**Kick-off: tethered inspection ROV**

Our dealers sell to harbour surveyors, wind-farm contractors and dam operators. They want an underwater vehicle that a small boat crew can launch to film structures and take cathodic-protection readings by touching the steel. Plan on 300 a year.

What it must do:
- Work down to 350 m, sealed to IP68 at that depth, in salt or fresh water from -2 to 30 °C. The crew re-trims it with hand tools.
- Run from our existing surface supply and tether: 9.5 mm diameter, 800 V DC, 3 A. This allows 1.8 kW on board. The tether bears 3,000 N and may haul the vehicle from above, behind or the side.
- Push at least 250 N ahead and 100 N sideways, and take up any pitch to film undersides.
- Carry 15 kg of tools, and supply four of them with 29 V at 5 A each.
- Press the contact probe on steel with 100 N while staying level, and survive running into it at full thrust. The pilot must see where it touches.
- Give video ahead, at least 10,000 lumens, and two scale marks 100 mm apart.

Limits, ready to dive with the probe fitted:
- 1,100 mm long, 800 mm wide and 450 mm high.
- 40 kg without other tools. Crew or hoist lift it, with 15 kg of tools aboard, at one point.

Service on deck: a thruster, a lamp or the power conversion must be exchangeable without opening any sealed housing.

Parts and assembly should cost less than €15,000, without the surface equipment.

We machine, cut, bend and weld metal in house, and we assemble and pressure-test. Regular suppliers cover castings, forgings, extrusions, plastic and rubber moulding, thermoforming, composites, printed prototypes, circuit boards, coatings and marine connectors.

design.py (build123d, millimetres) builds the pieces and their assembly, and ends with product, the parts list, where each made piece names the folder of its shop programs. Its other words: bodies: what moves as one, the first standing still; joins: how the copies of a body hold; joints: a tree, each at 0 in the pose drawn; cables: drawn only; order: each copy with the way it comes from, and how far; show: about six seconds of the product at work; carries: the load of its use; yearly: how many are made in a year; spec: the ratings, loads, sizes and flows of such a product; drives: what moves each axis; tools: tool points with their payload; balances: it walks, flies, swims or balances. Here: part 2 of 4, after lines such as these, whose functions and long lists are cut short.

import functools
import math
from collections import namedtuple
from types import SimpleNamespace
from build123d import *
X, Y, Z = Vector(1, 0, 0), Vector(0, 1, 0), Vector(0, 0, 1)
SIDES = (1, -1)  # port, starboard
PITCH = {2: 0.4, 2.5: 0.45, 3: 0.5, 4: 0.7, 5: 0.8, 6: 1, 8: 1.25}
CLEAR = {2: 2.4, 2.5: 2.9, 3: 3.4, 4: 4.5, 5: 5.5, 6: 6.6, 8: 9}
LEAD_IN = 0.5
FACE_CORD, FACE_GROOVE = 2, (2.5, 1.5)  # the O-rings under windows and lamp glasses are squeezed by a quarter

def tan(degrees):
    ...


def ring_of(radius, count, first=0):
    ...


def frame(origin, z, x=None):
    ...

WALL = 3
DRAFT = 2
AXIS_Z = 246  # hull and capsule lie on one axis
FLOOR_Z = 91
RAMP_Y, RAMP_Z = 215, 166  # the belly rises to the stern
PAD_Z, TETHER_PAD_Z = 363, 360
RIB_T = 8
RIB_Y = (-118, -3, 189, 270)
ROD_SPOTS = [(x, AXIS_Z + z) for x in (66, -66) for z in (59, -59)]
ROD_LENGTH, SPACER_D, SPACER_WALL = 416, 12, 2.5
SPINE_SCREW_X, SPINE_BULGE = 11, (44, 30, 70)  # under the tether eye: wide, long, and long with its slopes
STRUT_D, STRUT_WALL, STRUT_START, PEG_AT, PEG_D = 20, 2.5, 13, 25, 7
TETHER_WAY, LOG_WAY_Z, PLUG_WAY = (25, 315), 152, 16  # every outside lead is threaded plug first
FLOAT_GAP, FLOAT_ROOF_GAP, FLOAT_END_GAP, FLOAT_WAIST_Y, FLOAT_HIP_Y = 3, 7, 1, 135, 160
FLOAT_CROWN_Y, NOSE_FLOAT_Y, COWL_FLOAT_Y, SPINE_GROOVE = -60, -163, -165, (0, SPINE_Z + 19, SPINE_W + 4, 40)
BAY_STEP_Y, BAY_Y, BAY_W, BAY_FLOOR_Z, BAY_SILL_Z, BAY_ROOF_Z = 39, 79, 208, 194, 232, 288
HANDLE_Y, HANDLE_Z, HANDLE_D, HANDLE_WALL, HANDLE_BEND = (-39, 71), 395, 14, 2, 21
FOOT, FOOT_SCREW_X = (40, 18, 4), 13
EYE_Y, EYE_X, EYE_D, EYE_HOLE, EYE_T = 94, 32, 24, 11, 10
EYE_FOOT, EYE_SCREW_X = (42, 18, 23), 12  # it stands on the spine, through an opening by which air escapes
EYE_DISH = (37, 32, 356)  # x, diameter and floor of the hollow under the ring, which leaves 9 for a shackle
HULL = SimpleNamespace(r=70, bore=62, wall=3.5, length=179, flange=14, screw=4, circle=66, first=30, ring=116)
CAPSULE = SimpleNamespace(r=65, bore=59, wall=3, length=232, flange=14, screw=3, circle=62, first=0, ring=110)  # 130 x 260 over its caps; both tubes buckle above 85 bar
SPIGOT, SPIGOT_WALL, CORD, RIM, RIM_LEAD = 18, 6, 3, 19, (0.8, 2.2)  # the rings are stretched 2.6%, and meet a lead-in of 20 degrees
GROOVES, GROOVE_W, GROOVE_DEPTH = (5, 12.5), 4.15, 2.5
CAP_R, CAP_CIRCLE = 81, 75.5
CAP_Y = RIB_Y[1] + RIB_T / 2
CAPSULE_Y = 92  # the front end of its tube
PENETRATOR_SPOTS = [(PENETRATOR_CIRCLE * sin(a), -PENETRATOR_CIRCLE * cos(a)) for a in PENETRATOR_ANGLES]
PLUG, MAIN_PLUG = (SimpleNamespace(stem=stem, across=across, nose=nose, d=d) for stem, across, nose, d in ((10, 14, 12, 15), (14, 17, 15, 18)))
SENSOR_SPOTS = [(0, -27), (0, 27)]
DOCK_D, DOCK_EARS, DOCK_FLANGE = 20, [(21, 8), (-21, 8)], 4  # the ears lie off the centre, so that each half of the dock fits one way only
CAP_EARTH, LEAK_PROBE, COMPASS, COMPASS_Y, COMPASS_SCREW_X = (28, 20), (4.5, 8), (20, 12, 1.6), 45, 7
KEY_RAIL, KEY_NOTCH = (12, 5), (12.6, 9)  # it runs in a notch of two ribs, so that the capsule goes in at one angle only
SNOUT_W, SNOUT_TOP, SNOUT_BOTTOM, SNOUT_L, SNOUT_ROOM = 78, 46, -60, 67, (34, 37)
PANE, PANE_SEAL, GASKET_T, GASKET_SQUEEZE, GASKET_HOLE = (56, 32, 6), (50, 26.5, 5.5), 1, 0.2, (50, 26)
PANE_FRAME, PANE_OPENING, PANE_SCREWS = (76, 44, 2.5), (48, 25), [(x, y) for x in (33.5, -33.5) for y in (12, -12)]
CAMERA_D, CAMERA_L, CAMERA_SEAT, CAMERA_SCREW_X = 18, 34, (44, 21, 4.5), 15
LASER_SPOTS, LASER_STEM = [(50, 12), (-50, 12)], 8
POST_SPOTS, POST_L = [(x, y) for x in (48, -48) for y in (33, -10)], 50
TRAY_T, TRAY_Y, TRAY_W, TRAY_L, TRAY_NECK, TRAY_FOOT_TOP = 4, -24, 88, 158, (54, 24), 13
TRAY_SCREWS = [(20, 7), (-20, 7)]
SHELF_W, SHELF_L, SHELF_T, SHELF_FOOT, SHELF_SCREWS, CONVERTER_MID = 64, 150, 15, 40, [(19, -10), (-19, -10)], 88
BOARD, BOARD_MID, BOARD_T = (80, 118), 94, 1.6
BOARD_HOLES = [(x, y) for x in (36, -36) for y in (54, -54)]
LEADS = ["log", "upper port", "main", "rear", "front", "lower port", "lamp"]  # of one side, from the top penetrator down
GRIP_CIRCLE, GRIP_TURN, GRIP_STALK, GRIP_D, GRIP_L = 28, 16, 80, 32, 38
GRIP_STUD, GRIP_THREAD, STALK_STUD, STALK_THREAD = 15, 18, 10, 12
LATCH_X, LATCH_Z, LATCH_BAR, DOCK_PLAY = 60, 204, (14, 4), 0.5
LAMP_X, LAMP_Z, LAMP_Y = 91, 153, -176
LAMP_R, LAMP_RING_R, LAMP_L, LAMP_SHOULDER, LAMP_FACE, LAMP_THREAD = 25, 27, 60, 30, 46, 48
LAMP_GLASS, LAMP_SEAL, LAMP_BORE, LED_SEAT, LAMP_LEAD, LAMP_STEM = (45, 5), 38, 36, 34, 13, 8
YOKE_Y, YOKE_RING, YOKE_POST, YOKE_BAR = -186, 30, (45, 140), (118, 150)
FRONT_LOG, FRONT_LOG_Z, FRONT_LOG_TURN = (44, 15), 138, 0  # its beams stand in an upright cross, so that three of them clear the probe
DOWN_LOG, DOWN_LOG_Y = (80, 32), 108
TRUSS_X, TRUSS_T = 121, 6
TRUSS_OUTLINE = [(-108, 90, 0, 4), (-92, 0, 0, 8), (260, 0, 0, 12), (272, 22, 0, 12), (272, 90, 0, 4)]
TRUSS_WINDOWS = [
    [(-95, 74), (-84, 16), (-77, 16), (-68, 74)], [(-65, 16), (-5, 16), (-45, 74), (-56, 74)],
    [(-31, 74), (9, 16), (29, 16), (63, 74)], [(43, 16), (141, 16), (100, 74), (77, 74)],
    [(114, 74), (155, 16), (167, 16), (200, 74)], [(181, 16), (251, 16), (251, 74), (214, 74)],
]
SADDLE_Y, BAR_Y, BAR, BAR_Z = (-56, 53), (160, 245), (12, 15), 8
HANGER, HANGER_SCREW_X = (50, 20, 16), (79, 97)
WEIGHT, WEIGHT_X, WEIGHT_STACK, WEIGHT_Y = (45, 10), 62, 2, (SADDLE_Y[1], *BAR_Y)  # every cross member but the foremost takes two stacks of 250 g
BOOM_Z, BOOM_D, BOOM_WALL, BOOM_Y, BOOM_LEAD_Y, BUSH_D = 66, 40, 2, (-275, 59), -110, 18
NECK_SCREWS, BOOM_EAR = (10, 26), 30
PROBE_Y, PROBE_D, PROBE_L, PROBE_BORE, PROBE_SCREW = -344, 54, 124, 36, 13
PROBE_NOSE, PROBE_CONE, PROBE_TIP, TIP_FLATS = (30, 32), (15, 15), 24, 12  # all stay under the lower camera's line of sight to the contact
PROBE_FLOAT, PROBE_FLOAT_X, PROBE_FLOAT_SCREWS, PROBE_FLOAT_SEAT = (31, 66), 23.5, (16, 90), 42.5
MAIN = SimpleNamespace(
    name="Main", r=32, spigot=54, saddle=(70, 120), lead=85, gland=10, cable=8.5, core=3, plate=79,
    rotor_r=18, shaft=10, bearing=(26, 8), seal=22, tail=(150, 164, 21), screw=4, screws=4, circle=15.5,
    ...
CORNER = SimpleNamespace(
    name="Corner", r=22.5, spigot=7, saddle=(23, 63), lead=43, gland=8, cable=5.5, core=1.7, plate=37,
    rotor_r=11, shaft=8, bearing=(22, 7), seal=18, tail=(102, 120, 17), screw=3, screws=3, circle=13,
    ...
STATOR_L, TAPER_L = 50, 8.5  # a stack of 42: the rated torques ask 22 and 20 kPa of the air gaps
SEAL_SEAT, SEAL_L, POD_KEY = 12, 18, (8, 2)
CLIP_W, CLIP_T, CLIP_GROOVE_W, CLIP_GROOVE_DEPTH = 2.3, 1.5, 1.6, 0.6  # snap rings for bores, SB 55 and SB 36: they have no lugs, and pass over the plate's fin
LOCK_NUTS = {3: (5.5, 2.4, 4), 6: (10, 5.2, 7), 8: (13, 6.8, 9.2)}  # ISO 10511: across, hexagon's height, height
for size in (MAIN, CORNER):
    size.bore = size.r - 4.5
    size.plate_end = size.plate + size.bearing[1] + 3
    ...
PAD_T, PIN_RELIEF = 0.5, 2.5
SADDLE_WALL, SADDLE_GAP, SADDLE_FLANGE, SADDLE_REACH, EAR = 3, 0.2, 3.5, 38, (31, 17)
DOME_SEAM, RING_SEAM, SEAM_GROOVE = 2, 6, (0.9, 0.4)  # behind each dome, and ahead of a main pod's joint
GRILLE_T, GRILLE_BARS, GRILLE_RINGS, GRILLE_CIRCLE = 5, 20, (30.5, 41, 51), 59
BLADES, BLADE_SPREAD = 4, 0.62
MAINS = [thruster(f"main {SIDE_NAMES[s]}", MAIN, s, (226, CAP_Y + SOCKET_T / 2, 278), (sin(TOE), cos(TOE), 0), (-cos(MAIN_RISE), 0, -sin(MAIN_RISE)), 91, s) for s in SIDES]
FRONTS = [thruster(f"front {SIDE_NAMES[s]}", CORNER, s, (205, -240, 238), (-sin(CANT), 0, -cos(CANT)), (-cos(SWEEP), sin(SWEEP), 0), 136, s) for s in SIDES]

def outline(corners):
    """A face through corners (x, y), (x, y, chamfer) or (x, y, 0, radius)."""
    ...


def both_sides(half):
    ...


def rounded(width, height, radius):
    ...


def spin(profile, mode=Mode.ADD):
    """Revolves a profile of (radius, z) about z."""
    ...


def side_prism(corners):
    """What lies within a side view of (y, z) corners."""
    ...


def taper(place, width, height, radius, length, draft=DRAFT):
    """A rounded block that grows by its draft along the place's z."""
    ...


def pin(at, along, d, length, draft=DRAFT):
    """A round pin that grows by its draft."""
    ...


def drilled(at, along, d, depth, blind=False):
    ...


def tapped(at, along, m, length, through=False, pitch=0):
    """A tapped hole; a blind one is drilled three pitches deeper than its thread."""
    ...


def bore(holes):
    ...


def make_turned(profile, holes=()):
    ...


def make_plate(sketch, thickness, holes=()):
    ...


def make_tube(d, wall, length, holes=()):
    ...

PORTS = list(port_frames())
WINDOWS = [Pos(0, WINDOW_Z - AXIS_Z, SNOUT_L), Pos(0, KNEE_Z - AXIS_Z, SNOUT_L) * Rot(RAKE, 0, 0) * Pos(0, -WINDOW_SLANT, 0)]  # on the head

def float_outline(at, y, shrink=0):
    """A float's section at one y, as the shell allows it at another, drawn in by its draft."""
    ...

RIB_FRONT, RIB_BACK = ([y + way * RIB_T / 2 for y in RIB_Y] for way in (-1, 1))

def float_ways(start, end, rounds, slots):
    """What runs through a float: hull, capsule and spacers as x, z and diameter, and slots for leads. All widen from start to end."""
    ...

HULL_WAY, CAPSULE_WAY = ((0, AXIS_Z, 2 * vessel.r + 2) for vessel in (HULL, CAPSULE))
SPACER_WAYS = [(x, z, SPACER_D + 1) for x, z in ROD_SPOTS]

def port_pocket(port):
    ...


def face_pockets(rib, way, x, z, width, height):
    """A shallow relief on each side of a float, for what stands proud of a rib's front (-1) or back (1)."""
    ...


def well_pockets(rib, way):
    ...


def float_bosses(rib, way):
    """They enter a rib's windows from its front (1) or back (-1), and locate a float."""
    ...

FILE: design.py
def make_bow_float():
    sections = [(RIB_BACK[0] + FLOAT_END_GAP, RIB_BACK[0], 1.6), (FLOAT_CROWN_Y, FLOAT_CROWN_Y, 0.8), (RIB_FRONT[1], RIB_FRONT[1] - 5, 0)]
    slots = [*[(s * 89, 203, 19, 92) for s in SIDES], *[(x * 1.1, z, 27, SPACER_D + 1) for x, z in ROD_SPOTS[1::2]], (0, 156, PLUG_WAY, 50), SPINE_GROOVE]
    with BuildPart() as block:
        add(Solid.make_loft([float_outline(*section) for section in sections], ruled=True))
        for way in float_ways(RIB_FRONT[1], RIB_BACK[0], [HULL_WAY, *SPACER_WAYS[::2]], slots):
            add(way, mode=Mode.SUBTRACT)
        add([port_pocket(port) for port in PORTS], mode=Mode.SUBTRACT)
        add([*well_pockets(0, 1), *well_pockets(1, -1), *face_pockets(0, 1, 85, FRONTS[0].root.Z, 50, 40)], mode=Mode.SUBTRACT)
        add(float_bosses(1, 1))
    return block.part


RAIL_SLOT = (0, AXIS_Z - CAPSULE.r, KEY_NOTCH[0] + 2, 2 * KEY_NOTCH[1] + 2)


def aft_float_ways():
    slots = [*[(s * 66, AXIS_Z - 4, 22, 14) for s in SIDES], (TETHER_WAY[0] - 12, 309, 42, 28), RAIL_SLOT]
    roof = [(0, SPINE_GROOVE[1], SPINE_BULGE[0] + 4, SPINE_GROOVE[3]), (EYE_DISH[0], EYE_DISH[2] + 15, EYE_DISH[1] + 22, 40)]
    return [*float_ways(BAY_STEP_Y, RIB_FRONT[2], [CAPSULE_WAY], slots), *float_ways(RIB_BACK[1], RIB_FRONT[2], SPACER_WAYS, roof)]


def wiring_bay():
    """Room behind the hull for its cap, the leads, the main struts and their key screws, and the slot down to the log and its screws."""
    blocks = [(0, BAY_STEP_Y, BAY_SILL_Z, BAY_ROOF_Z + 3, 500), (0, BAY_Y, BAY_FLOOR_Z, BAY_ROOF_Z, BAY_W), (0, DOWN_LOG_Y + 12, 60, BAY_FLOOR_Z, 18), (0, DOWN_LOG_Y + 26, 60, FLOOR_Z + WALL + 3.5, 54),
              (0, BAY_STEP_Y + 8, BAY_ROOF_Z - 20, TETHER_WAY[1] + 8, 24), *[(s * 164, BAY_STEP_Y - 12, BAY_ROOF_Z - 20, 400, 100) for s in SIDES]]
    rounds = [pin((0, y, AXIS_Z), -Y, d, y + 5, 1) for y, d in ((CAP_Y + HULL.flange + 6, 2 * CAP_R + 5), (BAY_STEP_Y, CAPSULE_WAY[2]))]
    return [*rounds, *[taper(frame((x, y, (low + high) / 2), -Y, X), width, high - low, 5, y + 5, 1) for x, y, low, high, width in blocks], *well_pockets(1, 1)]


def make_aft_float():
    with BuildPart() as block:
        sections = [(RIB_BACK[1] + FLOAT_END_GAP, 2), (FLOAT_WAIST_Y, 0), (FLOAT_HIP_Y, 0.4), (RIB_FRONT[2], 0.8)]
        add(Solid.make_loft([float_outline(y, y, shrink) for y, shrink in sections], ruled=True))
        add(wiring_bay(), mode=Mode.SUBTRACT)
        add(aft_float_ways(), mode=Mode.SUBTRACT)
        add(well_pockets(2, -1), mode=Mode.SUBTRACT)
        add(float_bosses(2, 1))
    return block.part


def make_stern_float():
    slots = [*[(s * 66, AXIS_Z - 4, 22, 14) for s in SIDES], *[(x, z + 22, SPACER_D + 1, 57) for x, z in ROD_SPOTS[::2]], (TETHER_WAY[0] - 12, 335, 44, 80), RAIL_SLOT, SPINE_GROOVE]
    sections = [(RIB_BACK[2], RIB_BACK[2] + 3, 0), (RAMP_Y - 6, RAMP_Y - 4, 0.5), (RAMP_Y + 20, RAMP_Y + 21, 1), (RIB_FRONT[3] - FLOAT_END_GAP, RIB_FRONT[3], 1.5)]
    with BuildPart() as block:
        add(Solid.make_loft([float_outline(*section) for section in sections], ruled=True))
        add([*float_ways(RIB_BACK[2], RIB_FRONT[3], [CAPSULE_WAY, *SPACER_WAYS[1::2]], slots), *well_pockets(2, 1)], mode=Mode.SUBTRACT)
    return block.part


# ---------------------------------------------------------------- handle and tether eye
HANDLE_PATH = [(0, HANDLE_Y[0], PAD_Z), (0, HANDLE_Y[0], HANDLE_Z), (0, HANDLE_Y[1], HANDLE_Z), (0, HANDLE_Y[1], PAD_Z)]


def make_handle():
    with BuildPart() as handle:
        with BuildLine() as path:
            FilletPolyline(*HANDLE_PATH, radius=HANDLE_BEND)
        with BuildSketch(Plane((0, HANDLE_Y[0], PAD_Z))):
            Circle(HANDLE_D / 2)
            Circle(HANDLE_D / 2 - HANDLE_WALL, mode=Mode.SUBTRACT)
        sweep(path=path.line)
    return handle.part


def foot_sketch():
    with BuildSketch() as sketch:
        RectangleRounded(FOOT[0], FOOT[1] + 2, 3)
        Circle(HANDLE_D / 2 + 0.1, mode=Mode.SUBTRACT)
        with Locations((FOOT_SCREW_X, 0), (-FOOT_SCREW_X, 0)):
            Circle(CLEAR[4] / 2, mode=Mode.SUBTRACT)
    return sketch.sketch.face()


def make_handle_foot():
    return make_plate(foot_sketch(), FOOT[2])


def eye_sketch():
    with BuildSketch() as sketch:
        with Locations(((EYE_X - EYE_FOOT[0] / 2) / 2, 0)):
            RectangleRounded(EYE_X + EYE_FOOT[0] / 2, EYE_FOOT[1], 4)
        with Locations((EYE_X, 0)):
            Circle(EYE_D / 2)
        fillet([corner for corner in sketch.vertices() if 0 < corner.X < EYE_X], 6)
    return sketch.sketch.face()


def eye_holes():
    return [drilled((x, 0, EYE_FOOT[2]), -Z, d, EYE_FOOT[2]) for x, d in ((EYE_SCREW_X, CLEAR[8] - 0.6), (-EYE_SCREW_X, CLEAR[8] - 0.6), (EYE_X, EYE_HOLE))]


def make_tether_eye():
    """The tether's 3000 N, from any side, bend its arm by 110 MPa, and load a screw with 5.5 kN."""
    with BuildPart() as eye:
        extrude(eye_sketch(), EYE_FOOT[2], dir=Z)
        with Locations((EYE_FOOT[0] / 2, 0, 0)):
            Box(2 * EYE_D, 2 * EYE_D, EYE_FOOT[2] - EYE_T, align=(Align.MIN, Align.CENTER, Align.MIN), mode=Mode.SUBTRACT)
        bore(eye_holes())
    return eye.part


# ---------------------------------------------------------------- thrusters
def pod_thread(t):
    return 2 * t.r - 4


def bearing_seat(t):
    return t.bearing[0] / 2 - 0.005  # M7


def seal_way(t):
    return t.seal - 3


def housing_profile(t):
    """Threaded spigot with its O-ring groove, seats for plate, stator and bearing, and the shaft seal's."""
    thread, land, root, joint, (tail, end, tail_r) = pod_thread(t) / 2, t.r - 1.75, t.r - 2.9, t.saddle[0], t.tail
    seat, stack_end, groove = bearing_seat(t), t.stator_at + STATOR_L - 4, t.plate - CLIP_GROOVE_W
    outside = [(thread, t.spigot, 0.6), (thread, joint - 9.5), (root, joint - 9.5), (root, joint - 7), (land, joint - 7, 0.6), (land, joint - 4.5), (root, joint - 4.5),
               (root, joint - 2.5), (land, joint - 2.5), (land, joint), (t.r, joint), (t.r, tail - TAPER_L), (tail_r + 3, tail), (tail_r, tail), (tail_r, end, LEAD_IN)]
    inside = [(t.seal / 2, end, LEAD_IN), (t.seal / 2, end - SEAL_SEAT), (seal_way(t) / 2, end - SEAL_SEAT), (seal_way(t) / 2, t.seat_end), (seat, t.seat_end), (seat, t.rear_bearing - 0.5, LEAD_IN),
              (t.bore - 1.2, t.rear_bearing - 0.5), (t.bore - 1.2, stack_end), (t.bore - 0.5, stack_end), (t.bore - 0.5, t.plate_end), (t.bore, t.plate_end), (t.bore, t.plate),
              (t.bore + CLIP_GROOVE_DEPTH, t.plate), (t.bore + CLIP_GROOVE_DEPTH, groove), (t.bore + 0.1, groove), (t.bore + 0.1, t.spigot, 0.3)]
    return outside + inside


def duct_screws(t):
    return ring_of(t.circle, t.screws, 180 / t.screws)


def gland_seat(t):
    """Radius at which the lead's penetrator bears."""
    return t.r - 1.1


def housing_holes(t):
    return [tapped((*at, t.tail[1]), -Z, t.screw, 2 * t.screw) for at in duct_screws(t)]


def gland_hole(t):
    return tapped((gland_seat(t), 0, t.lead), -X, t.gland, 4.5, through=True, pitch=0.75)


def key_pockets(t):
    """The saddle's pegs enter these, and take the motor's torque and the thrust."""
    return [drilled((0, s * t.r, t.lead), -Y * s, *POD_KEY) for s in SIDES]


def make_housing(t):
    with BuildPart() as housing:
        spin(housing_profile(t))
        bore(housing_holes(t))
        bore([drilled((t.r, 0, t.lead), -X, t.gland + 4, t.r - gland_seat(t)), gland_hole(t), *key_pockets(t)])
    return housing.part


def nose_floor(t):
    return -0.6 * t.r


def nose_profile(t):
    """A dome over the driver, with a fine thread and the O-ring's bore, whose lead-in of 20 degrees is wider than the fitted ring."""
    end, thread, room, (wide, deep) = t.saddle[0], pod_thread(t) / 2, t.r - 3, SEAM_GROOVE
    seams = [p for z in [DOME_SEAM, *[end - RING_SEAM] * (t is MAIN)] for p in ((t.r, z), (t.r - deep, z), (t.r - deep, z + wide), (t.r, z + wide))]
    return [(0, -t.r), (t.r, -t.r, 0, t.r), *seams, (t.r, end, 0.3), (t.r - 1.1, end), (t.r - 1.7, end - 1.7), (t.r - 1.7, end - 8), (thread, end - 8), (thread, t.spigot - 1),
            (thread + 0.25, t.spigot - 1), (thread + 0.25, t.spigot - 3.5), (room, t.spigot - 3.5), (room, -2), (0.8 * t.r, -0.38 * t.r), (0.63 * t.r, nose_floor(t)), (0, nose_floor(t))]


def make_nose_cap(t):
    return make_turned(nose_profile(t))


def bearing_plate_profile(t):
    seat, fit, top = bearing_seat(t), t.bore - 0.04, t.fin[0]
    return [(0, top), (t.fin_r, top, LEAD_IN), (t.fin_r, t.plate), (fit, t.plate, 0.3), (fit, t.plate_end, 0.3), (seat, t.plate_end, LEAD_IN),
            (seat, t.plate + 3), (seat - 2.5, t.plate + 3), (seat - 2.5, t.plate + 2), (0, t.plate + 2)]


def driver_place(t, lift=0):
    return frame((0, t.fin_flat + PAD_T + lift, t.driver_at), Y, -X)


def plug_pins(plug):
    return [((k - (plug.pins - 1) / 2) * plug.pitch, plug.y) for k in range(plug.pins)]


def pin_reliefs(t):
    """Room under the driver for its plugs' pins."""
    return [Pos(0, plug.y) * rounded((plug.pins - 1) * plug.pitch + plug.hole + 3.2, plug.hole + 3.2, 2.2) for plug in (t.supply, t.phases)]


def plate_notches(t):
    """The gland's stem keys the plate in the first, and its cores come through there; the phases pass the second."""
    return [Rot(0, 0, turn) * Pos(t.notch_r + 10, 0, t.plate_end) * rounded(20, t.gland + 0.5, 3.2) for turn in (0, 90)]


def bearing_plate_holes(t):
    return [tapped((-x, t.fin_flat, t.driver_at + y), -Y, 2.5, math.sqrt(t.fin_r ** 2 - (abs(x) - 1.25) ** 2) + t.fin_flat, through=True) for x, y in t.driver_holes]


def make_bearing_plate(t):
    """Carries the front bearing; its milled fin carries and cools the driver."""
    with BuildPart() as plate:
        spin(bearing_plate_profile(t))
        with Locations((0, t.fin_flat, t.fin[1])):
            Box(3 * t.fin_r, 2 * t.fin_r, 2 * t.driver[1], align=(Align.CENTER, Align.MIN, Align.MAX), mode=Mode.SUBTRACT)
        for notch in plate_notches(t):
            extrude(notch, t.fin[1] - t.plate_end, mode=Mode.SUBTRACT)
        for relief in pin_reliefs(t):
            extrude(driver_place(t, -PAD_T) * relief, -PIN_RELIEF, mode=Mode.SUBTRACT)
        bore(bearing_plate_holes(t))
    return plate.part


def shaft_end(t):
    return t.anode_at + t.anode[1] - 4.5


def shaft_profile(t, stock=0):
    """Journals, rotor seat with its collar, seal track, propeller seat and thread."""
    r, core, rotor_end = t.shaft / 2 + stock, t.nut / 2 - 0.65 * PITCH[t.nut] - 0.05, t.rear_bearing - 3
    return [(0, t.plate + 3.2), (r, t.plate + 3.2, 0.4), (r, t.plate_end), (t.shaft / 2 + 0.98, t.plate_end, 0.2), (t.shaft / 2 + 0.98, rotor_end), (t.shaft / 2 + 1.9, rotor_end),
            (t.shaft / 2 + 1.9, t.rear_bearing), (r, t.rear_bearing), (r, t.throat - 1), (t.shaft / 2 - 0.02, t.throat), (t.shaft / 2 - 0.02, t.hub[1] - 1, 0.4), (core, t.hub[1] - 1),
            (core, t.hub[1] + 1.5), (t.nut / 2, t.hub[1] + 1.5, 0.5), (t.nut / 2, shaft_end(t), 0.7), (0, shaft_end(t))]


def shaft_holes(t):
    return [drilled((t.shaft / 2, 0, t.pin_at), -X, 3, t.shaft)]


def make_shaft(t):
    return make_turned(shaft_profile(t), shaft_holes(t))


def blade_ends(t):
    """Radius, half chord and thickness at root and tip; the blade rises by twice t.blade along its chord."""
    return [(r, BLADE_SPREAD * r, thick) for r, thick in ((0.55 * t.hub_r, 0.62 * t.blade), (t.duct_r - 3, 0.3 * t.blade))]


def blade_z(t):
    return t.hub[1] - t.blade - 2


def make_propeller(t, hand=1):
    """Four wide-tipped blades on a hub with a slot for the drive pin."""
    z0, z1 = t.hub
    with BuildPart() as propeller:
        for x, half, thick in blade_ends(t):
            with BuildSketch(Plane.YZ.offset(x)):
                with BuildLine():
                    a, b = Vector(-half, blade_z(t) - hand * t.blade), Vector(half, blade_z(t) + hand * t.blade)
                    land, crown = Vector(0, 0.75), Vector(0, thick - 0.75)
                    for s in SIDES:
                        Bezier(a + land * s, (a + b) / 2 + crown * s, b + land * s)
                    Line(a - land, a + land)
                    Line(b - land, b + land)
                make_face()
        blade = loft(ruled=True)
        add([Rot(0, 0, 360 * k / BLADES) * blade for k in range(1, BLADES)])
        spin([(0, z0), (t.duct_r - 5, z0), (t.duct_r - 5, z1), (0, z1)], Mode.INTERSECT)
        spin([(0, z0), (t.hub_r, z0, 1), (t.hub_r, z1, 0.8), (0, z1)])
        bore([drilled((0, 0, z1), -Z, t.shaft, z1 - z0)])
        with Locations((0, 0, z0)):
            Box(2 * t.hub_r - 4, 3.3, t.pin_at + 1.5 - z0, align=(Align.CENTER, Align.CENTER, Align.MIN), mode=Mode.SUBTRACT)
    return propeller.part


def guard_lug(t):
    """The fin at the duct's outlet, and the cradle on it in which the guard's cross bar lies."""
    u, z = t.guard[-1]
    way, out = -math.copysign(1, u), t.duct[1]
    reach = abs(u) + t.rod / 2 + 3
    halves = [taper(frame((way * (t.duct_r - 3 + reach) / 2, 0, out), Z * s, X), reach - t.duct_r + 3, 4.4, 1, length, -1.5) for s, length in ((1, z - out + 2), (-1, 12))]
    cradle = [taper(frame((-u, 0, out), Z, X), t.rod + 6.4, 2 * (t.spread - guard_bend(t)), 1, z - out + 2, -1.5)] * (t is CORNER)
    notch = Plane.XZ.offset(-t.spread) * outline([(-u - t.rod / 2 - 0.1, z - t.rod / 2 - 0.1, 0, t.rod / 2 - 0.3), (-u + t.rod / 2 + 0.1, z - t.rod / 2 - 0.1, 0, t.rod / 2 - 0.3),
                                           (-u + t.rod / 2 + 0.5, z + 4), (-u - t.rod / 2 - 0.5, z + 4)])
    return halves + cradle, Solid.extrude(notch, -Y * 2 * t.spread)


def grille_screws():
    return ring_of(GRILLE_CIRCLE, MAIN.vanes, 45)


def make_duct(t):
    """Nozzle, vanes and hub cup in one moulding; the throat lies at the vanes' trailing edges, and the walls have draft."""
    (inlet, outlet), (tail, end, tail_r), r = t.duct, t.tail, t.duct_r
    lead = inlet + 0.5 if t is MAIN else tail + 1
    with BuildPart() as duct:
        with BuildSketch(Plane.YZ.offset(tail_r + 1.5)):
            Polygon((-1.8, t.throat), (-1.1, lead), (1.1, lead), (1.8, t.throat), align=None)
        vane = extrude(amount=r - tail_r - 4, mode=Mode.PRIVATE)
        add([Rot(0, 0, 45 + 360 * k / t.vanes) * vane for k in range(t.vanes)])
        if t is CORNER:
            spin([(tail_r + 3, lead), (r - 3, inlet + 0.5), (r, inlet + 0.5), (r, lead - 1), (tail_r + 3, lead - 1)], Mode.SUBTRACT)
            spin([(32.2, inlet + 3), (33.6, inlet + 3), (34, t.throat), (31.8, t.throat)])
        else:
            add([pin((*at, inlet), Z, 6.6, t.throat - inlet, 1) for at in grille_screws()])
        spin([(r - 3.4, inlet, 0, 1.2), (r - 0.7, inlet, 0, 1.2), (r, outlet), (r - 3.7, outlet), (r - 4.3, t.throat)])
        spin([(tail_r + 0.3, tail + 0.3), (tail_r + 2.9, tail + 0.3), (tail_r + 3.3, t.throat), (t.seal / 2 - 0.9, t.throat), (t.seal / 2 - 1, end), (tail_r + 0.08, end)])  # the hub holds the shaft seal in
        halves, notch = guard_lug(t)
        add(halves)
        add(notch, mode=Mode.SUBTRACT)
        bore([drilled((*at, end), Z, CLEAR[t.screw], t.throat - end) for at in duct_screws(t)])
        if t is MAIN:
            add([pin((*at, inlet), Z, 2.3, t.throat - inlet, 0.6) for at in grille_screws()], mode=Mode.SUBTRACT)
    return duct.part


def make_inlet_grille():
    back, r = MAIN.duct[0], MAIN.duct_r
    with BuildPart() as grille:
        with BuildSketch(Plane.YZ.offset(GRILLE_RINGS[0])):
            Polygon((-1, back), (-0.75, back - 3.5), (0.75, back - 3.5), (1, back), align=None)
        bar = extrude(amount=r - 2.5 - GRILLE_RINGS[0], mode=Mode.PRIVATE)
        add([Rot(0, 0, 45 + 360 * k / GRILLE_BARS) * bar for k in range(GRILLE_BARS)])
        for ring in GRILLE_RINGS:
            spin([(ring - 1.1, back), (ring - 0.8, back - 4), (ring + 0.8, back - 4), (ring + 1.1, back)])
        spin([(r - 4.2, back), (r - 3.8, back - GRILLE_T, 0, 1), (r - 0.8, back - GRILLE_T, 0, 1.5), (r - 0.5, back)])
        add([pin((*at, back - 4.4), Z, 7, 4.4) for at in grille_screws()])
        bore([drilled((*at, back), -Z, 3.2, GRILLE_T) for at in grille_screws()])
    return grille.part


def saddle_layout(t):
    """In the saddle's own frame, whose origin is on the pod's axis at the lead: strut's root and way, sleeve's ends, and bolts as x, z."""
    unit = (MAINS if t is MAIN else FRONTS)[0]
    root, way = Vector(t.r, 0, 0), Vector(unit.inward.dot(unit.across), 0, unit.inward.dot(unit.axis))
    ears = [root + way * EAR[0] + way.cross(Y) * s * EAR[1] for s in SIDES]
    return SimpleNamespace(root=root, way=way, ends=(t.saddle[0] - t.lead + 0.2, t.saddle[1] - t.lead - 0.2), ears=[(p.X, p.Z) for p in ears],
                           guard=[(x, z - t.lead) for x, z in t.guard_bolts])


def saddle_body(t, grow):
    """Sleeve and socket, so much larger than their bores, with drafted ends."""
    s = saddle_layout(t)
    lean = 50 * tan(1.5)
    sleeve = Solid.make_cylinder(t.r + grow, 120, Plane.XY.offset(-60)) & side_prism([(0, s.ends[0]), (50, s.ends[0] + lean), (50, s.ends[1] - lean), (0, s.ends[1])])
    socket = Solid.make_cylinder(STRUT_D / 2 + grow, 70, Plane.XY.offset(-14)) & side_prism([(0, -20), (50, -20), (50, SADDLE_REACH - lean), (0, SADDLE_REACH)])
    return [sleeve, frame(s.root, s.way, Y.cross(s.way)) * socket]


def saddle_pegs(t):
    """Cored pegs: one keys the saddle to its strut, the other to its pod."""
    s = saddle_layout(t)
    tips = [(s.root + s.way * PEG_AT + Y * (STRUT_D / 2 - STRUT_WALL), PEG_D), (Y * (t.r - POD_KEY[1] + 0.2), POD_KEY[0] - 0.1)]
    return [pin(tip, Y, d - 0.2, 3.5) - pin(tip + Y * 1.8, -Y, d - 4.4, 3) for tip, d in tips]


def make_saddle(t, hand=1):
    """Half of the clamp that joins a pod to its strut and carries the guard."""
    s = saddle_layout(t)
    flange = SADDLE_FLANGE - SADDLE_GAP
    with BuildPart() as saddle:
        add(saddle_body(t, SADDLE_WALL))
        ears = frame(s.root + s.way * EAR[0] + Y * SADDLE_GAP, Y, s.way)
        wing = frame((-t.guard[0][0] + 3, SADDLE_GAP, sum(t.flat) / 2 - t.lead), Y, X)
        add([taper(ears, 11, 2 * EAR[1] + 10, 5, flange, -DRAFT), taper(wing, 20, t.flat[1] - t.flat[0], 3, flange, -DRAFT)])
        add([Solid.make_cylinder(t.r, 140, Plane.XY.offset(-70)), Solid.make_cylinder(STRUT_D / 2, 70, Plane(s.root - s.way * 18, z_dir=s.way))], mode=Mode.SUBTRACT)
        add(saddle_pegs(t))
        split(bisect_by=Plane((0, SADDLE_GAP, 0), z_dir=Y))
        bore([drilled((x, 0, z), Y, CLEAR[3], SADDLE_FLANGE) for x, z in s.ears + s.guard])
        if hand < 0:
            mirror(about=Plane.XZ, mode=Mode.REPLACE)
    return saddle.part


def guard_path(t):
    """Corners of the guard's centre line, from one flattened end to the other."""
    half = [Vector(-t.guard[0][0], t.flat_y, t.flat[0]), *[Vector(-u, t.spread if k else t.flat_y, z) for k, (u, z) in enumerate(t.guard)]]
    return half + [Vector(p.X, -p.Y, p.Z) for p in reversed(half)]


def guard_bend(t):
    return 1.5 * t.rod


def make_guard(t):
    """One bent rod; its ends are hammered flat and bolted to the saddle."""
    path, round_from = guard_path(t), t.flat[1] + 1.2 * t.rod
    ends = [Vector(p.X, p.Y, round_from) for p in (path[0], path[-1])]
    with BuildPart() as guard:
        with BuildLine() as line:
            FilletPolyline(ends[0], *path[1:-1], ends[1], radius=guard_bend(t))
        with BuildSketch(Plane(ends[0])):
            Circle(t.rod / 2)
        sweep(path=line.line)
        for end in ends:
            with BuildSketch(Plane((end.X, end.Y, t.flat[1]))) as flat:
                Rectangle(1.96 * t.rod, 0.4 * t.rod)
            with BuildSketch(Plane(end)):
                Circle(t.rod / 2)
            loft()
            extrude(flat.sketch, t.flat[0] - t.flat[1])
        bore([drilled((x, 10, z), -Y, CLEAR[3], 20) for x, z in t.guard_bolts])
    return guard.part


def board_sketch(size, holes, d):
    """size: width, length, and the corners' radius if it isn't 2."""
    with BuildSketch() as sketch:
        RectangleRounded(*(*size, 2)[:3])
        with Locations(*holes):
            Circle(d / 2, mode=Mode.SUBTRACT)
    return sketch.sketch.face()


def make_driver(t):
    return make_plate(board_sketch(t.driver, t.driver_holes, 2.7), BOARD_T)


def make_power_board():
    return make_plate(board_sketch(BOARD, BOARD_HOLES, 3.2), BOARD_T)


def make_control_board():
    return make_plate(board_sketch(BOARD, BOARD_HOLES, 3.2), BOARD_T)


# ---------------------------------------------------------------- hull and power capsule
# A cap's flange stands on z = 0; its spigot, with two O-rings, points to -z.
def rim_screws(vessel):
    return ring_of(vessel.circle, 6, vessel.first)


def tube_profile(vessel):
    """Thick rims for the screws and the seals, relieved between them."""
    rim = [(vessel.r, 0, LEAD_IN), (vessel.bore + RIM_LEAD[0], 0), (vessel.bore, RIM_LEAD[1]), (vessel.bore, RIM), (vessel.r - vessel.wall, RIM + 8)]
    return rim + [(p[0], vessel.length - p[1], *p[2:]) for p in reversed(rim)]


def tube_holes(vessel):
    return [tapped((*at, z), way, vessel.screw, 2.5 * vessel.screw + 1) for z, way in ((0, Z), (vessel.length, -Z)) for at in rim_screws(vessel)]


def make_hull_tube():
    return make_turned(tube_profile(HULL), tube_holes(HULL))


def make_capsule_tube():
    return make_turned(tube_profile(CAPSULE), tube_holes(CAPSULE))


def spigot_profile(vessel):
    land, root = vessel.bore - 0.04, vessel.bore - GROOVE_DEPTH  # H8/f7; the cord is squeezed by a sixth
    grooves = [p for z in reversed(GROOVES) for p in ((land, -z - GROOVE_W / 2), (root, -z - GROOVE_W / 2), (root, -z + GROOVE_W / 2), (land, -z + GROOVE_W / 2))]
    return [(vessel.bore - SPIGOT_WALL, 0), (vessel.bore - SPIGOT_WALL, -SPIGOT, LEAD_IN), (land, -SPIGOT, 1), *grooves, (land, 0)]


def cap_profile(vessel, radius):
    return [(0, 0), *spigot_profile(vessel), (radius, 0, LEAD_IN), (radius, vessel.flange, 1), (0, vessel.flange)]


def rim_holes(vessel):
    return [drilled((*at, vessel.flange), -Z, CLEAR[vessel.screw], vessel.flange) for at in rim_screws(vessel)]


def inner_taps(spots):
    return [tapped((x, -y, 0), Z, 4, 7.5) for x, y in spots]


def penetrators(size):
    """Spots of the penetrators for one size of plug, port side first."""
    return [(s * x, y) for s in SIDES for name, (x, y) in zip(LEADS, PENETRATOR_SPOTS) if (name == "main") == (size is MAIN_PLUG)]


def dock_holes(vessel):
    return [drilled((0, 0, vessel.flange), -Z, DOCK_D, vessel.flange), *[tapped((*at, vessel.flange), -Z, 4, 7.5) for at in DOCK_EARS], *inner_taps([CAP_EARTH])]


def hull_cap_holes():
    fine = lambda at, m: tapped((*at, HULL.flange), -Z, m, HULL.flange, through=True, pitch=1)
    return [*rim_holes(HULL), *[drilled((*at, HULL.flange), -Z, CLEAR[4], HULL.flange) for at in ring_of(CAP_CIRCLE, 4)],
            *[fine(at, size.stem) for size in (PLUG, MAIN_PLUG) for at in penetrators(size)], *[fine(at, 10) for at in SENSOR_SPOTS], *dock_holes(HULL), *inner_taps(TRAY_SCREWS)]


def make_hull_cap():
    return make_turned(cap_profile(HULL, CAP_R), hull_cap_holes())


CAPSULE_VENT, CAP_THREAD = (0, 36), 7.5
GRIP_SPOTS = ring_of(GRIP_CIRCLE, 2, GRIP_TURN)


def rail_hole(down):
    """For the key rail's screw; down: the way of the cap's y."""
    return tapped((0, down * CAPSULE.r, CAPSULE.flange / 2), -Y * down, 4, 8.5)


def plug_cap_holes():
    return [*rim_holes(CAPSULE), *dock_holes(CAPSULE), rail_hole(-1)]


def grip_cap_holes():
    return [*rim_holes(CAPSULE), *inner_taps(SHELF_SCREWS), *[tapped((*at, CAPSULE.flange), -Z, 6, CAP_THREAD) for at in GRIP_SPOTS],
            tapped((CAPSULE_VENT[0], -CAPSULE_VENT[1], CAPSULE.flange), -Z, 10, CAPSULE.flange, through=True, pitch=1), rail_hole(1)]


def make_capsule_plug_cap():
    return make_turned(cap_profile(CAPSULE, CAPSULE.r), plug_cap_holes())


def make_capsule_grip_cap():
    return make_turned(cap_profile(CAPSULE, CAPSULE.r), grip_cap_holes())


RAIL_L = CAPSULE.length + 2 * CAPSULE.flange
RAIL_SCREWS = [(0, s * (RAIL_L - CAPSULE.flange) / 2) for s in SIDES]


def rail_sketch():
    """Its ends are cut to a lead-in."""
    return outline([(x * KEY_RAIL[0] / 2, y * RAIL_L / 2, 3) for x, y in ((1, 1), (-1, 1), (-1, -1), (1, -1))])


def rail_holes():
    return [drilled((*at, KEY_RAIL[1]), -Z, CLEAR[4], KEY_RAIL[1]) for at in RAIL_SCREWS]


def make_key_rail():
    return make_plate(rail_sketch(), KEY_RAIL[1], rail_holes())


def stalk_profile():
    """A rod whose foot is drawn down on a steel stud, and whose own M6 stud takes the plastic grip."""
    head = [(7, 0, LEAD_IN), (2.3, 0), (2.3, 2), (3, 2), (3, GRIP_STUD, 0.6), (0, GRIP_STUD)]
    return [(0, 0), (7, 0, LEAD_IN), *[(p[0], GRIP_STALK + p[1], *p[2:]) for p in head]]

STALK_HOLES = [tapped((0, 0, 0), Z, 6, STALK_THREAD)]


def make_grip_stalk():
    return make_turned(stalk_profile(), STALK_HOLES)


def grip_profile():
    return [(0, 0), (GRIP_D / 2 - 5, 0, LEAD_IN), (GRIP_D / 2 - 5, 3), (GRIP_D / 2, 3, 1.5), (GRIP_D / 2, GRIP_L, 0, 3), (0, GRIP_L)]


GRIP_HOLES = [tapped((0, 0, 0), Z, 6, GRIP_THREAD)]


def make_grip():
    return make_turned(grip_profile(), GRIP_HOLES)


LATCH_POST_L = CAPSULE_Y + CAPSULE.length + CAPSULE.flange - RIB_Y[3] - RIB_T / 2


def make_post():
    """Spacer for the capsule's latch bar and for the lamp yoke."""
    return make_tube(SPACER_D, SPACER_WALL, LATCH_POST_L)


def latch_sketch():
    with BuildSketch() as sketch:
        SlotCenterToCenter(2 * LATCH_X, LATCH_BAR[0])
        with Locations((LATCH_X, 0), (-LATCH_X, 0)):
            Circle(CLEAR[5] / 2, mode=Mode.SUBTRACT)
    return sketch.sketch.face()


def make_latch_bar():
    """Laser-marked on its outer face: 800 V INSIDE. SUPPLY OFF, WAIT 2 MIN, UNPLUG TETHER, THEN OPEN."""
    return make_plate(latch_sketch(), LATCH_BAR[1])


def head_profile():
    room, deep = SNOUT_ROOM
    return [(0, deep), (room, deep), (room, 0, LEAD_IN), *spigot_profile(HULL), (HULL.r, 0, LEAD_IN), (HULL.r, SNOUT_L), (0, SNOUT_L)]


def snout_sketch():
    return outline(both_sides([(SNOUT_W / 2, SNOUT_BOTTOM, 0, 12), (SNOUT_W / 2, SNOUT_TOP, 0, 8)]))


PANE_DEPTH = PANE[2] + GASKET_T - GASKET_SQUEEZE  # the frame presses the pane onto its seat through a gasket, and the sea adds to that
CAMERA_DEPTH = PANE_DEPTH + CAMERA_SEAT[2]


def window_pockets():
    """Sketch and depth of the pane's pocket and of the camera's seat."""
    return [(rounded(PANE[0] + 1, PANE[1] + 1, 6.5), PANE_DEPTH), (rounded(*CAMERA_SEAT[:2], 4), CAMERA_DEPTH)]


def pane_groove():
    width, height, radius = PANE_SEAL
    outer, inner = (rounded(width + grow, height + grow, radius + grow / 2) for grow in (FACE_GROOVE[0], -FACE_GROOVE[0]))
    return Pos(0, 0, -PANE_DEPTH) * (outer - inner)


def window_holes():
    return [drilled((0, 0, -CAMERA_DEPTH), -Z, CAMERA_D + 0.5, CAMERA_L + 6, blind=True), *[tapped((*at, 0), -Z, 3, 7) for at in PANE_SCREWS],
            *[tapped((s * CAMERA_SCREW_X, 0, -CAMERA_DEPTH), -Z, 2, 5) for s in SIDES]]


def head_holes():
    return [*rim_holes(HULL), *[tapped((*at, HULL.flange), -Z, 4, 7.5) for at in POST_SPOTS], *[tapped((*at, HULL.flange), -Z, 8, LASER_STEM + 1.5, pitch=0.75) for at in LASER_SPOTS],
            *[drilled((*at, HULL.flange), -Z, 3.5, HULL.flange) for at in LASER_SPOTS], *[tapped((s * COMPASS_SCREW_X, COMPASS_Y, 0), Z, 2, 5) for s in SIDES]]


def placed(place, holes):
    return [hole._replace(at=(place * Pos(hole.at)).position, along=(place * Pos(hole.along)).position - place.position) for hole in holes]


def make_camera_head():
    with BuildPart() as head:
        spin(head_profile())
        with BuildSketch(Plane.XY.offset(HULL.flange)):
            Circle(HULL.r + 1)
            add(snout_sketch(), mode=Mode.SUBTRACT)
        extrude(amount=SNOUT_L, mode=Mode.SUBTRACT)
        split(bisect_by=Plane(WINDOWS[1]), keep=Keep.BOTTOM)
        for window in WINDOWS:
            for sketch, depth in window_pockets():
                extrude(window * sketch, -depth, mode=Mode.SUBTRACT)
            extrude(window * pane_groove(), FACE_GROOVE[1], dir=-Plane(window).z_dir, mode=Mode.SUBTRACT)
            bore(placed(window, window_holes()))
        bore(head_holes())
    return head.part


def pane_frame_sketch():
    with BuildSketch() as sketch:
        RectangleRounded(*PANE_FRAME[:2], 7)
        RectangleRounded(*PANE_OPENING, 3, mode=Mode.SUBTRACT)
        with Locations(*PANE_SCREWS):
            Circle(CLEAR[3] / 2, mode=Mode.SUBTRACT)
    return sketch.sketch.face()


def make_window_frame():
    return make_plate(pane_frame_sketch(), PANE_FRAME[2])


def gasket_sketch():
    with BuildSketch() as sketch:
        RectangleRounded(*PANE[:2], 6)
        RectangleRounded(*GASKET_HOLE, 3, mode=Mode.SUBTRACT)
    return sketch.sketch.face()


def make_window_gasket():
    return make_plate(gasket_sketch(), GASKET_T)


TRAY_BEND = 4
TRAY_NOTCH = 12


def tray_holes():
    return [tapped((x, TRAY_Y, BOARD_MID + z), -Y, 3, TRAY_T, through=True) for x, z in BOARD_HOLES]


def tray_plan(start):
    """The tray seen from above, x and z, from start on."""
    neck, at = TRAY_NECK
    with BuildSketch() as sketch:
        add(outline(both_sides([(neck / 2, start), (neck / 2, at, 0, 3), (TRAY_W / 2, at + 8, 0, 3), (TRAY_W / 2, TRAY_L, 0, 4)])))
        with Locations(*[(x, BOARD_MID + z) for x, z in UNIT_HOLES]):
            Circle(CLEAR[3] / 2, mode=Mode.SUBTRACT)
    return sketch.sketch.face()


UNIT_HOLES = [(x, y) for x in (22, -22) for y in (24, -24)]  # of the modem and the converter


def tray_foot_openings():
    """A notch for the dock's leads, and the screws' holes."""
    with BuildSketch() as sketch:
        with Locations((0, TRAY_FOOT_TOP)):
            SlotCenterToCenter(2 * TRAY_FOOT_TOP, 2 * TRAY_NOTCH, rotation=90)
        with Locations(*TRAY_SCREWS):
            Circle(CLEAR[4] / 2)
    return sketch.sketch


def make_tray():
    """A bent shelf whose foot is screwed to the hull's cap; z runs into the hull, y up."""
    outer = TRAY_BEND + TRAY_T
    low = TRAY_Y - TRAY_T
    with BuildPart() as tray:
        extrude(Plane.XZ.offset(-TRAY_Y) * tray_plan(outer), TRAY_T)
        section = outline([(low, outer), (low, 0, 0, outer), (TRAY_FOOT_TOP, 0), (TRAY_FOOT_TOP, TRAY_T), (TRAY_Y, TRAY_T, 0, TRAY_BEND), (TRAY_Y, outer)])
        extrude(Plane.YZ * section, TRAY_NECK[0] / 2, both=True)
        extrude(tray_foot_openings(), TRAY_T, dir=Z, mode=Mode.SUBTRACT)
        bore(tray_holes())
    return tray.part


SHELF_LOW = TRAY_Y - SHELF_T
EARTH_SPOT = (0, TRAY_Y - SHELF_T / 2, SHELF_L)


def shelf_holes():
    return [*[drilled((*at, SHELF_T), -Z, CLEAR[4], SHELF_T) for at in SHELF_SCREWS], *[drilled((x, SHELF_LOW, CONVERTER_MID + z), Y, CLEAR[3], SHELF_T) for x, z in UNIT_HOLES],
            tapped(EARTH_SPOT, -Z, 4, 10)]


def make_cooling_shelf():
    """A thick angle that leads the converter's 75 W to the wet end cap, about 55 K above the sea; both faces are laid in heat paste."""
    with BuildPart() as shelf:
        section = outline([(SHELF_LOW, 0), (SHELF_LOW + SHELF_FOOT, 0), (SHELF_LOW + SHELF_FOOT, SHELF_T), (TRAY_Y, SHELF_T), (TRAY_Y, SHELF_L), (SHELF_LOW, SHELF_L)])
        extrude(Plane.YZ * section, SHELF_W / 2, both=True)
        bore(shelf_holes())
    return shelf.part


# ---------------------------------------------------------------- lamps; z runs forward from the body's back
def lamp_body_profile():
    return [(0, 0), (LAMP_R, 0, 1.5), (LAMP_R, LAMP_SHOULDER), (LAMP_THREAD / 2 - 0.8, LAMP_SHOULDER), (LAMP_THREAD / 2 - 0.8, LAMP_SHOULDER + 2.5), (LAMP_THREAD / 2, LAMP_SHOULDER + 2.5),
            (LAMP_THREAD / 2, LAMP_FACE, 0.6), (LAMP_BORE / 2, LAMP_FACE), (LAMP_BORE / 2, LED_SEAT), (0, LED_SEAT)]


LAMP_HOLES = [tapped((0, LAMP_LEAD, 0), Z, 8, LAMP_STEM + 2, pitch=0.75), drilled((0, LAMP_LEAD, 0), Z, 5.8, LED_SEAT)]


def make_lamp_body():
    with BuildPart() as body:
        spin(lamp_body_profile())
        with BuildSketch(Plane.XY.offset(LAMP_FACE)):
            Circle(LAMP_SEAL / 2 + FACE_GROOVE[0])
            Circle(LAMP_SEAL / 2, mode=Mode.SUBTRACT)
        extrude(amount=-FACE_GROOVE[1], mode=Mode.SUBTRACT)
        bore(LAMP_HOLES)
    return body.part


LAMP_LIP = LAMP_FACE + LAMP_GLASS[1] + GASKET_T - GASKET_SQUEEZE


def lamp_ring_profile():
    return [(LAMP_RING_R, LAMP_SHOULDER + 0.5, LEAD_IN), (LAMP_RING_R, LAMP_L, 0.8), (24.5, LAMP_L), (18.5, LAMP_LIP + 1.5), (18.5, LAMP_LIP), (22.9, LAMP_LIP), (22.9, LAMP_FACE + 3),
            (LAMP_THREAD / 2 + 0.25, LAMP_FACE + 3), (LAMP_THREAD / 2 + 0.25, LAMP_FACE + 0.5), (LAMP_THREAD / 2, LAMP_FACE + 0.5), (LAMP_THREAD / 2, LAMP_SHOULDER + 0.5, 0.4)]


def make_lamp_ring():
    return make_turned(lamp_ring_profile())


def lamp_gasket_sketch():
    with BuildSketch() as sketch:
        Circle(LAMP_GLASS[0] / 2)
        Circle(LAMP_SEAL / 2, mode=Mode.SUBTRACT)
    return sketch.sketch.face()


def make_lamp_gasket():
    return make_plate(lamp_gasket_sketch(), GASKET_T)


REFLECTOR_TOP = LAMP_FACE - 0.3


def reflector_profile():
    """A cone that stands on the LED's board and stays clear of the glass."""
    rim = LAMP_BORE / 2 - 0.1
    return [(8.5, LED_SEAT + 1.5), (9.7, LED_SEAT + 1.5), (9.7, LED_SEAT + 3), (rim, LAMP_FACE - 2.5), (rim, REFLECTOR_TOP), (rim - 1, REFLECTOR_TOP), (8.5, LED_SEAT + 4)]


def make_reflector():
    return make_turned(reflector_profile())


FRONT_LOG_SCREWS = [(s * 15, FRONT_LOG_Z) for s in SIDES]
YOKE_EAR_Z, YOKE_EAR = LAMP_Z - YOKE_RING - 6, 18


def yoke_sketch():
    with BuildSketch() as sketch:
        add(outline(both_sides([(YOKE_POST[0], YOKE_BAR[0], 0, 10), (LAMP_X - 20, LAMP_Z - 16), (LAMP_X - 20, LAMP_Z + 6), (YOKE_POST[0], YOKE_BAR[1], 0, 10)])))
        for s in SIDES:
            with Locations((s * LAMP_X, LAMP_Z)):
                Circle(YOKE_RING)
            with Locations((s * LAMP_X, YOKE_EAR_Z + 6)):
                RectangleRounded(YOKE_EAR, 24, 3)
        for s in SIDES:
            with Locations((s * LAMP_X, LAMP_Z)):
                Circle(LAMP_R, mode=Mode.SUBTRACT)
            with Locations((s * LAMP_X, YOKE_EAR_Z)):
                Rectangle(2.5, 40, mode=Mode.SUBTRACT)
        with Locations((0, FRONT_LOG_Z)):
            Circle(PLUG_WAY / 2, mode=Mode.SUBTRACT)
    return sketch.sketch.face()


def yoke_holes():
    leaf = YOKE_EAR / 2 - 1.25
    return [*[drilled((*at, RIB_T), -Z, CLEAR[5], RIB_T) for at in [*FRONT_LOG_SCREWS, *[(s * YOKE_POST[0], YOKE_POST[1]) for s in SIDES]]],
            *[drilled((s * (LAMP_X + YOKE_EAR / 2), YOKE_EAR_Z, RIB_T / 2), -X * s, CLEAR[4], leaf) for s in SIDES],
            *[tapped((s * (LAMP_X - 1.25), YOKE_EAR_Z, RIB_T / 2), -X * s, 4, leaf, through=True) for s in SIDES]]


def make_lamp_yoke():
    return make_plate(yoke_sketch(), RIB_T, yoke_holes())


# ---------------------------------------------------------------- skid, boom and probe
HANGER_Z = FLOOR_Z - HANGER[2] / 2


def truss_sketch():
    with BuildSketch() as sketch:
        add(outline(TRUSS_OUTLINE))
        add([outline([(*p, 0, 2.5) for p in window]) for window in TRUSS_WINDOWS], mode=Mode.SUBTRACT)
        with Locations(*[(y, BAR_Z) for y in SADDLE_Y + BAR_Y]):
            Circle(CLEAR[5] / 2, mode=Mode.SUBTRACT)
        with Locations(*[(y, HANGER_Z) for y in RIB_Y[1:3]]):
            Circle(CLEAR[6] / 2, mode=Mode.SUBTRACT)
    return sketch.sketch.face()


def make_truss():
    return make_plate(truss_sketch(), TRUSS_T)


def bar_holes(y, z):
    return [tapped((s * TRUSS_X, y, z), -X * s, 5, 12) for s in SIDES]


def weight_holes(top, down):
    return [tapped(top + X * s * WEIGHT_X, down, 5, BAR[1], through=True) for s in SIDES]


def cross_bar_holes():
    return [*bar_holes(0, 0), *weight_holes(Z * BAR[1] / 2, -Z)]


def make_cross_bar():
    with BuildPart() as bar:
        Box(2 * TRUSS_X, *BAR)
        bore(cross_bar_holes())
    return bar.part


WEIGHT_HOLES = [drilled((0, 0, WEIGHT[1]), -Z, CLEAR[5], WEIGHT[1])]


def weight_sketch():
    with BuildSketch() as sketch:
        Circle(WEIGHT[0] / 2)
    return sketch.sketch.face()


def make_trim_weight():
    return make_plate(weight_sketch(), WEIGHT[1], WEIGHT_HOLES)


def boom_saddle_sketch():
    """A cross bar with a tower and a slit ring for the boom."""
    low, high, r = BAR_Z - BAR[1] / 2, BAR_Z + BAR[1] / 2, BOOM_D / 2
    with BuildSketch() as sketch:
        add(outline(both_sides([(TRUSS_X, low), (TRUSS_X, high), (26, high, 0, 10), (14, BOOM_Z - 10)])))
        with Locations((0, BOOM_Z)):
            Circle(r + 4.5)
            with Locations((BOOM_EAR - 6, 0)):
                RectangleRounded(24, 22, 3)
            Circle(r, mode=Mode.SUBTRACT)
            Rectangle(50, 3, align=(Align.MIN, Align.CENTER), mode=Mode.SUBTRACT)
        with Locations((0, 26)):
            Circle(9, mode=Mode.SUBTRACT)
    return sketch.sketch.face()


def boom_saddle_holes():
    mid = BAR[0] / 2
    return [*bar_holes(BAR_Z, mid), *weight_holes(Vector(0, BAR_Z + BAR[1] / 2, mid), -Y),
            drilled((BOOM_EAR, BOOM_Z + 11, mid), -Y, CLEAR[5], 9.5), tapped((BOOM_EAR, BOOM_Z - 1.5, mid), -Y, 5, 9.5, through=True)]


def make_boom_saddle():
    return make_plate(boom_saddle_sketch(), BAR[0], boom_saddle_holes())


def hanger_holes():
    return [tapped((TRUSS_X, 0, 0), -X, 6, 12), *[drilled((x, 0, HANGER[2] / 2), -Z, CLEAR[5], HANGER[2]) for x in HANGER_SCREW_X]]


def make_hanger():
    with BuildPart() as hanger:
        with Locations((TRUSS_X - HANGER[0] / 2, 0, 0)):
            Box(*HANGER)
        bore(hanger_holes())
    return hanger.part


BOOM_L = BOOM_Y[1] - BOOM_Y[0]


def boom_holes():
    """z runs aft from the boom's front end, y down."""
    return [*[drilled((0, BOOM_D / 2, z), -Y, CLEAR[4], BOOM_WALL + 1) for z in NECK_SCREWS], drilled((-BOOM_D / 2, 0, BOOM_LEAD_Y - BOOM_Y[0]), X, BUSH_D, BOOM_WALL + 4)]


def make_boom():
    return make_tube(BOOM_D, BOOM_WALL, BOOM_L, boom_holes())


NECK_L, NECK_PLUG, NECK_SPIGOT, NECK_WAY = BOOM_Y[0] - PROBE_Y, 22, 36, 17.5  # the probe's plug passes the way
CELL_SEAT = tapped((0, 0, NECK_L + NECK_PLUG), -Z, 20, 27, through=True, pitch=2.5)  # the reference cell wears out, and unscrews


def neck_profile():
    """z runs forward from the boom's end: spigot, neck, collar, the probe's back and its plug."""
    fit = BOOM_D / 2 - BOOM_WALL - 0.15
    return [(NECK_WAY / 2, -NECK_SPIGOT), (fit, -NECK_SPIGOT, 1), (fit, 0), (18.5, 0), (18.5, 36), (20, 36, LEAD_IN), (20, 50), (PROBE_D / 2 - 1, NECK_L - 8), (PROBE_D / 2 - 1, NECK_L, LEAD_IN),
            (PROBE_BORE / 2 - 0.08, NECK_L), (PROBE_BORE / 2 - 0.08, NECK_L + NECK_PLUG, 1), (NECK_WAY / 2, NECK_L + NECK_PLUG)]


def neck_holes():
    fit = BOOM_D / 2 - BOOM_WALL - 0.15
    return [*[tapped((0, -fit, -z), Y, 4, fit - NECK_WAY / 2 + 0.5, through=True) for z in NECK_SCREWS],
            *[tapped((0, s * PROBE_BORE / 2, NECK_L + PROBE_SCREW), -Y * s, 4, (PROBE_BORE - NECK_WAY) / 2 + 0.5, through=True) for s in SIDES]]


def make_probe_neck():
    return make_turned(neck_profile(), [*neck_holes(), CELL_SEAT])


PROBE_END = PROBE_L + PROBE_NOSE[1] + PROBE_CONE[1]
PROBE_ROOM, STALK_D, TIP_PILOT, TIP_STUD = 96, 10, 20, 32


def probe_body_profile():
    """It floods from below and vents at both ends of its top, so that the reference cell is wet at the surface."""
    return [(PROBE_BORE / 2, 0, LEAD_IN), (PROBE_D / 2, 0, LEAD_IN), (PROBE_D / 2, PROBE_L, 1), (PROBE_NOSE[0] / 2, PROBE_L), (PROBE_NOSE[0] / 2, PROBE_L + PROBE_NOSE[1]),
            (PROBE_CONE[0] / 2, PROBE_END), (STALK_D / 2 + 0.1, PROBE_END), (STALK_D / 2 + 0.1, PROBE_ROOM), (PROBE_BORE / 2, PROBE_ROOM)]


def probe_body_holes():
    wall = (PROBE_D - PROBE_BORE) / 2 + 1
    return [*[drilled((0, s * PROBE_D / 2, PROBE_SCREW), -Y * s, CLEAR[4], wall) for s in SIDES], *[drilled((0, -PROBE_D / 2, z), Y, 6, wall) for z in (45, 65, 85)],
            *[drilled((0, PROBE_D / 2, z), -Y, 4, wall) for z in (NECK_PLUG + 4, PROBE_ROOM - 4)],
            *[tapped((s * PROBE_D / 2, 0, PROBE_L - z), -X * s, 4, wall if z > 30 else 12, through=z > 30) for s in SIDES for z in PROBE_FLOAT_SCREWS]]


def make_probe_body():
    return make_turned(probe_body_profile(), probe_body_holes())


def tip_profile():
    """Its stud screws into the contact at the end of the cell's stalk."""
    pilot = STALK_D / 2
    return [(0, -TIP_STUD), (3, -TIP_STUD, 0.6), (3, -TIP_PILOT - 2), (2.3, -TIP_PILOT - 2), (2.3, -TIP_PILOT), (pilot, -TIP_PILOT, 0.3), (pilot, 0), (7, 0), (7, 1.5), (1.5, PROBE_TIP - 1.2), (0.3, PROBE_TIP), (0, PROBE_TIP)]


def make_probe_tip():
    with BuildPart() as tip:
        spin(tip_profile())
        Box(TIP_FLATS, 2 * TIP_FLATS, 4 * TIP_STUD, mode=Mode.INTERSECT)  # for a spanner
    return tip.part


def make_probe_float():
    """A block with a hollow for the probe's body; x points outward, z along the probe from its middle."""
    wide, high = PROBE_FLOAT
    with BuildPart() as block:
        add(taper(frame((PROBE_FLOAT_X, 0, 0), X, Y), high, PROBE_L, 2, wide, -1))
        fillet(block.faces().sort_by(Axis.X)[-1].edges(), 1.4)
        Cylinder(PROBE_D / 2, 2 * PROBE_L, mode=Mode.SUBTRACT)
        add([pin((PROBE_FLOAT_SEAT, 0, PROBE_L / 2 - z), X, 10, 14) for z in PROBE_FLOAT_SCREWS], mode=Mode.SUBTRACT)
        add([pin((PROBE_FLOAT_SEAT + 1, 0, PROBE_L / 2 - z), -X, CLEAR[4], 24, 1) for z in PROBE_FLOAT_SCREWS], mode=Mode.SUBTRACT)
    return block.part


# ---------------------------------------------------------------- bought parts
HEX_KEY = {2: 1.5, 2.5: 2, 3: 2.5, 4: 3, 5: 4, 6: 5}


def make_headed(profile, across, top, deep):
    with BuildPart() as screw:
        spin(profile)
        with BuildSketch(Plane.XY.offset(top)):
            RegularPolygon(across / 2, 6, major_radius=False)
        extrude(amount=-deep, mode=Mode.SUBTRACT)
    return screw.part


@functools.cache
def make_cap_screw(d, length):  # ISO 4762
    head = {2: 3.8, 2.5: 4.5, 3: 5.5, 4: 7, 5: 8.5, 6: 10}[d] / 2
    return make_headed([(0, -length), (d / 2, -length, 0.12 * d), (d / 2, 0), (head, 0), (head, d, 0.1 * d), (0, d)], HEX_KEY[d], d, 0.55 * d)


@functools.cache
def make_button_screw(d, length):  # ISO 7380
    head, high = (0.95 if d < 6 else 0.875) * d, 0.55 * d
    return make_headed([(0, -length), (d / 2, -length, 0.12 * d), (d / 2, 0), (head, 0), (head, 0.2 * high), (0.75 * head, 0.75 * high), (0.42 * head, high), (0, high)], 0.6 * d + 0.1, high, 0.35 * d)


@functools.cache
def make_set_screw(d, length):  # ISO 4026
    return make_headed([(0, -length), (d / 2, -length, 0.12 * d), (d / 2, 0), (0, 0)], d / 2, 0, 0.6 * d)


@functools.cache
def make_tapping_screw():  # 2.9 x 13
    return make_turned([(0, -13), (0.3, -13), (1.45, -10.7), (1.45, 0), (2.75, 0), (2.75, 2.4, 1), (0, 2.4)])


@functools.cache
def make_lock_nut(d):  # ISO 10511
    across, body, high = LOCK_NUTS[d]
    with BuildPart() as nut:
        with BuildSketch():
            RegularPolygon(across / 2, 6, major_radius=False)
        extrude(amount=body)
        spin([(0, body), (0.47 * across, body), (0.47 * across, high, 0.07 * across), (0, high)])
        Hole(d / 2)
    return nut.part


@functools.cache
def make_ring(inner, outer, high):
    return make_turned([(inner / 2, 0), (outer / 2, 0), (outer / 2, high), (inner / 2, high)])


def make_washer(d):  # ISO 7089
    return make_ring(*{4: (4.3, 9, 0.8), 5: (5.3, 10, 1), 6: (6.4, 12, 1.6), 8: (8.4, 16, 1.6)}[d])


@functools.cache
def make_rod(d, length):
    return make_turned([(0, 0), (d / 2, 0, 0.1 * d), (d / 2, length, 0.1 * d), (0, length)])


def make_studding(length):  # M6
    return make_turned([(0, 0), (3, 0), (3, -length, 0.6), (0, -length)])


@functools.cache
def make_o_ring(inner, cord):
    with BuildPart() as ring:
        Torus((inner + cord) / 2, cord / 2)
    return ring.part


def make_window_o_ring():
    """A round ring, laid into its oblong groove."""
    path = rounded(*PANE_SEAL).outer_wire()
    with BuildPart() as ring:
        with BuildSketch(Plane(path @ 0, z_dir=path % 0)):
            Circle(FACE_CORD / 2)
        sweep(path=path)
    return ring.part


def race_d(t):
    return t.shaft + 0.32 * (t.bearing[0] - t.shaft)


def make_inner_race(t):
    return make_ring(t.shaft, race_d(t), t.bearing[1])


def make_outer_race(t):
    return make_ring(race_d(t) + 0.1, t.bearing[0], t.bearing[1])


def make_shaft_seal(t):
    """The case of a cartridge seal: its fixed face, and behind that an oil chamber with a second lip. Neither runs on the shaft."""
    r, sleeve = t.seal / 2, t.shaft / 2 + 1.55
    return make_turned([(sleeve, 0), (r, 0, 0.3), (r, SEAL_SEAT), (sleeve, SEAL_SEAT)])
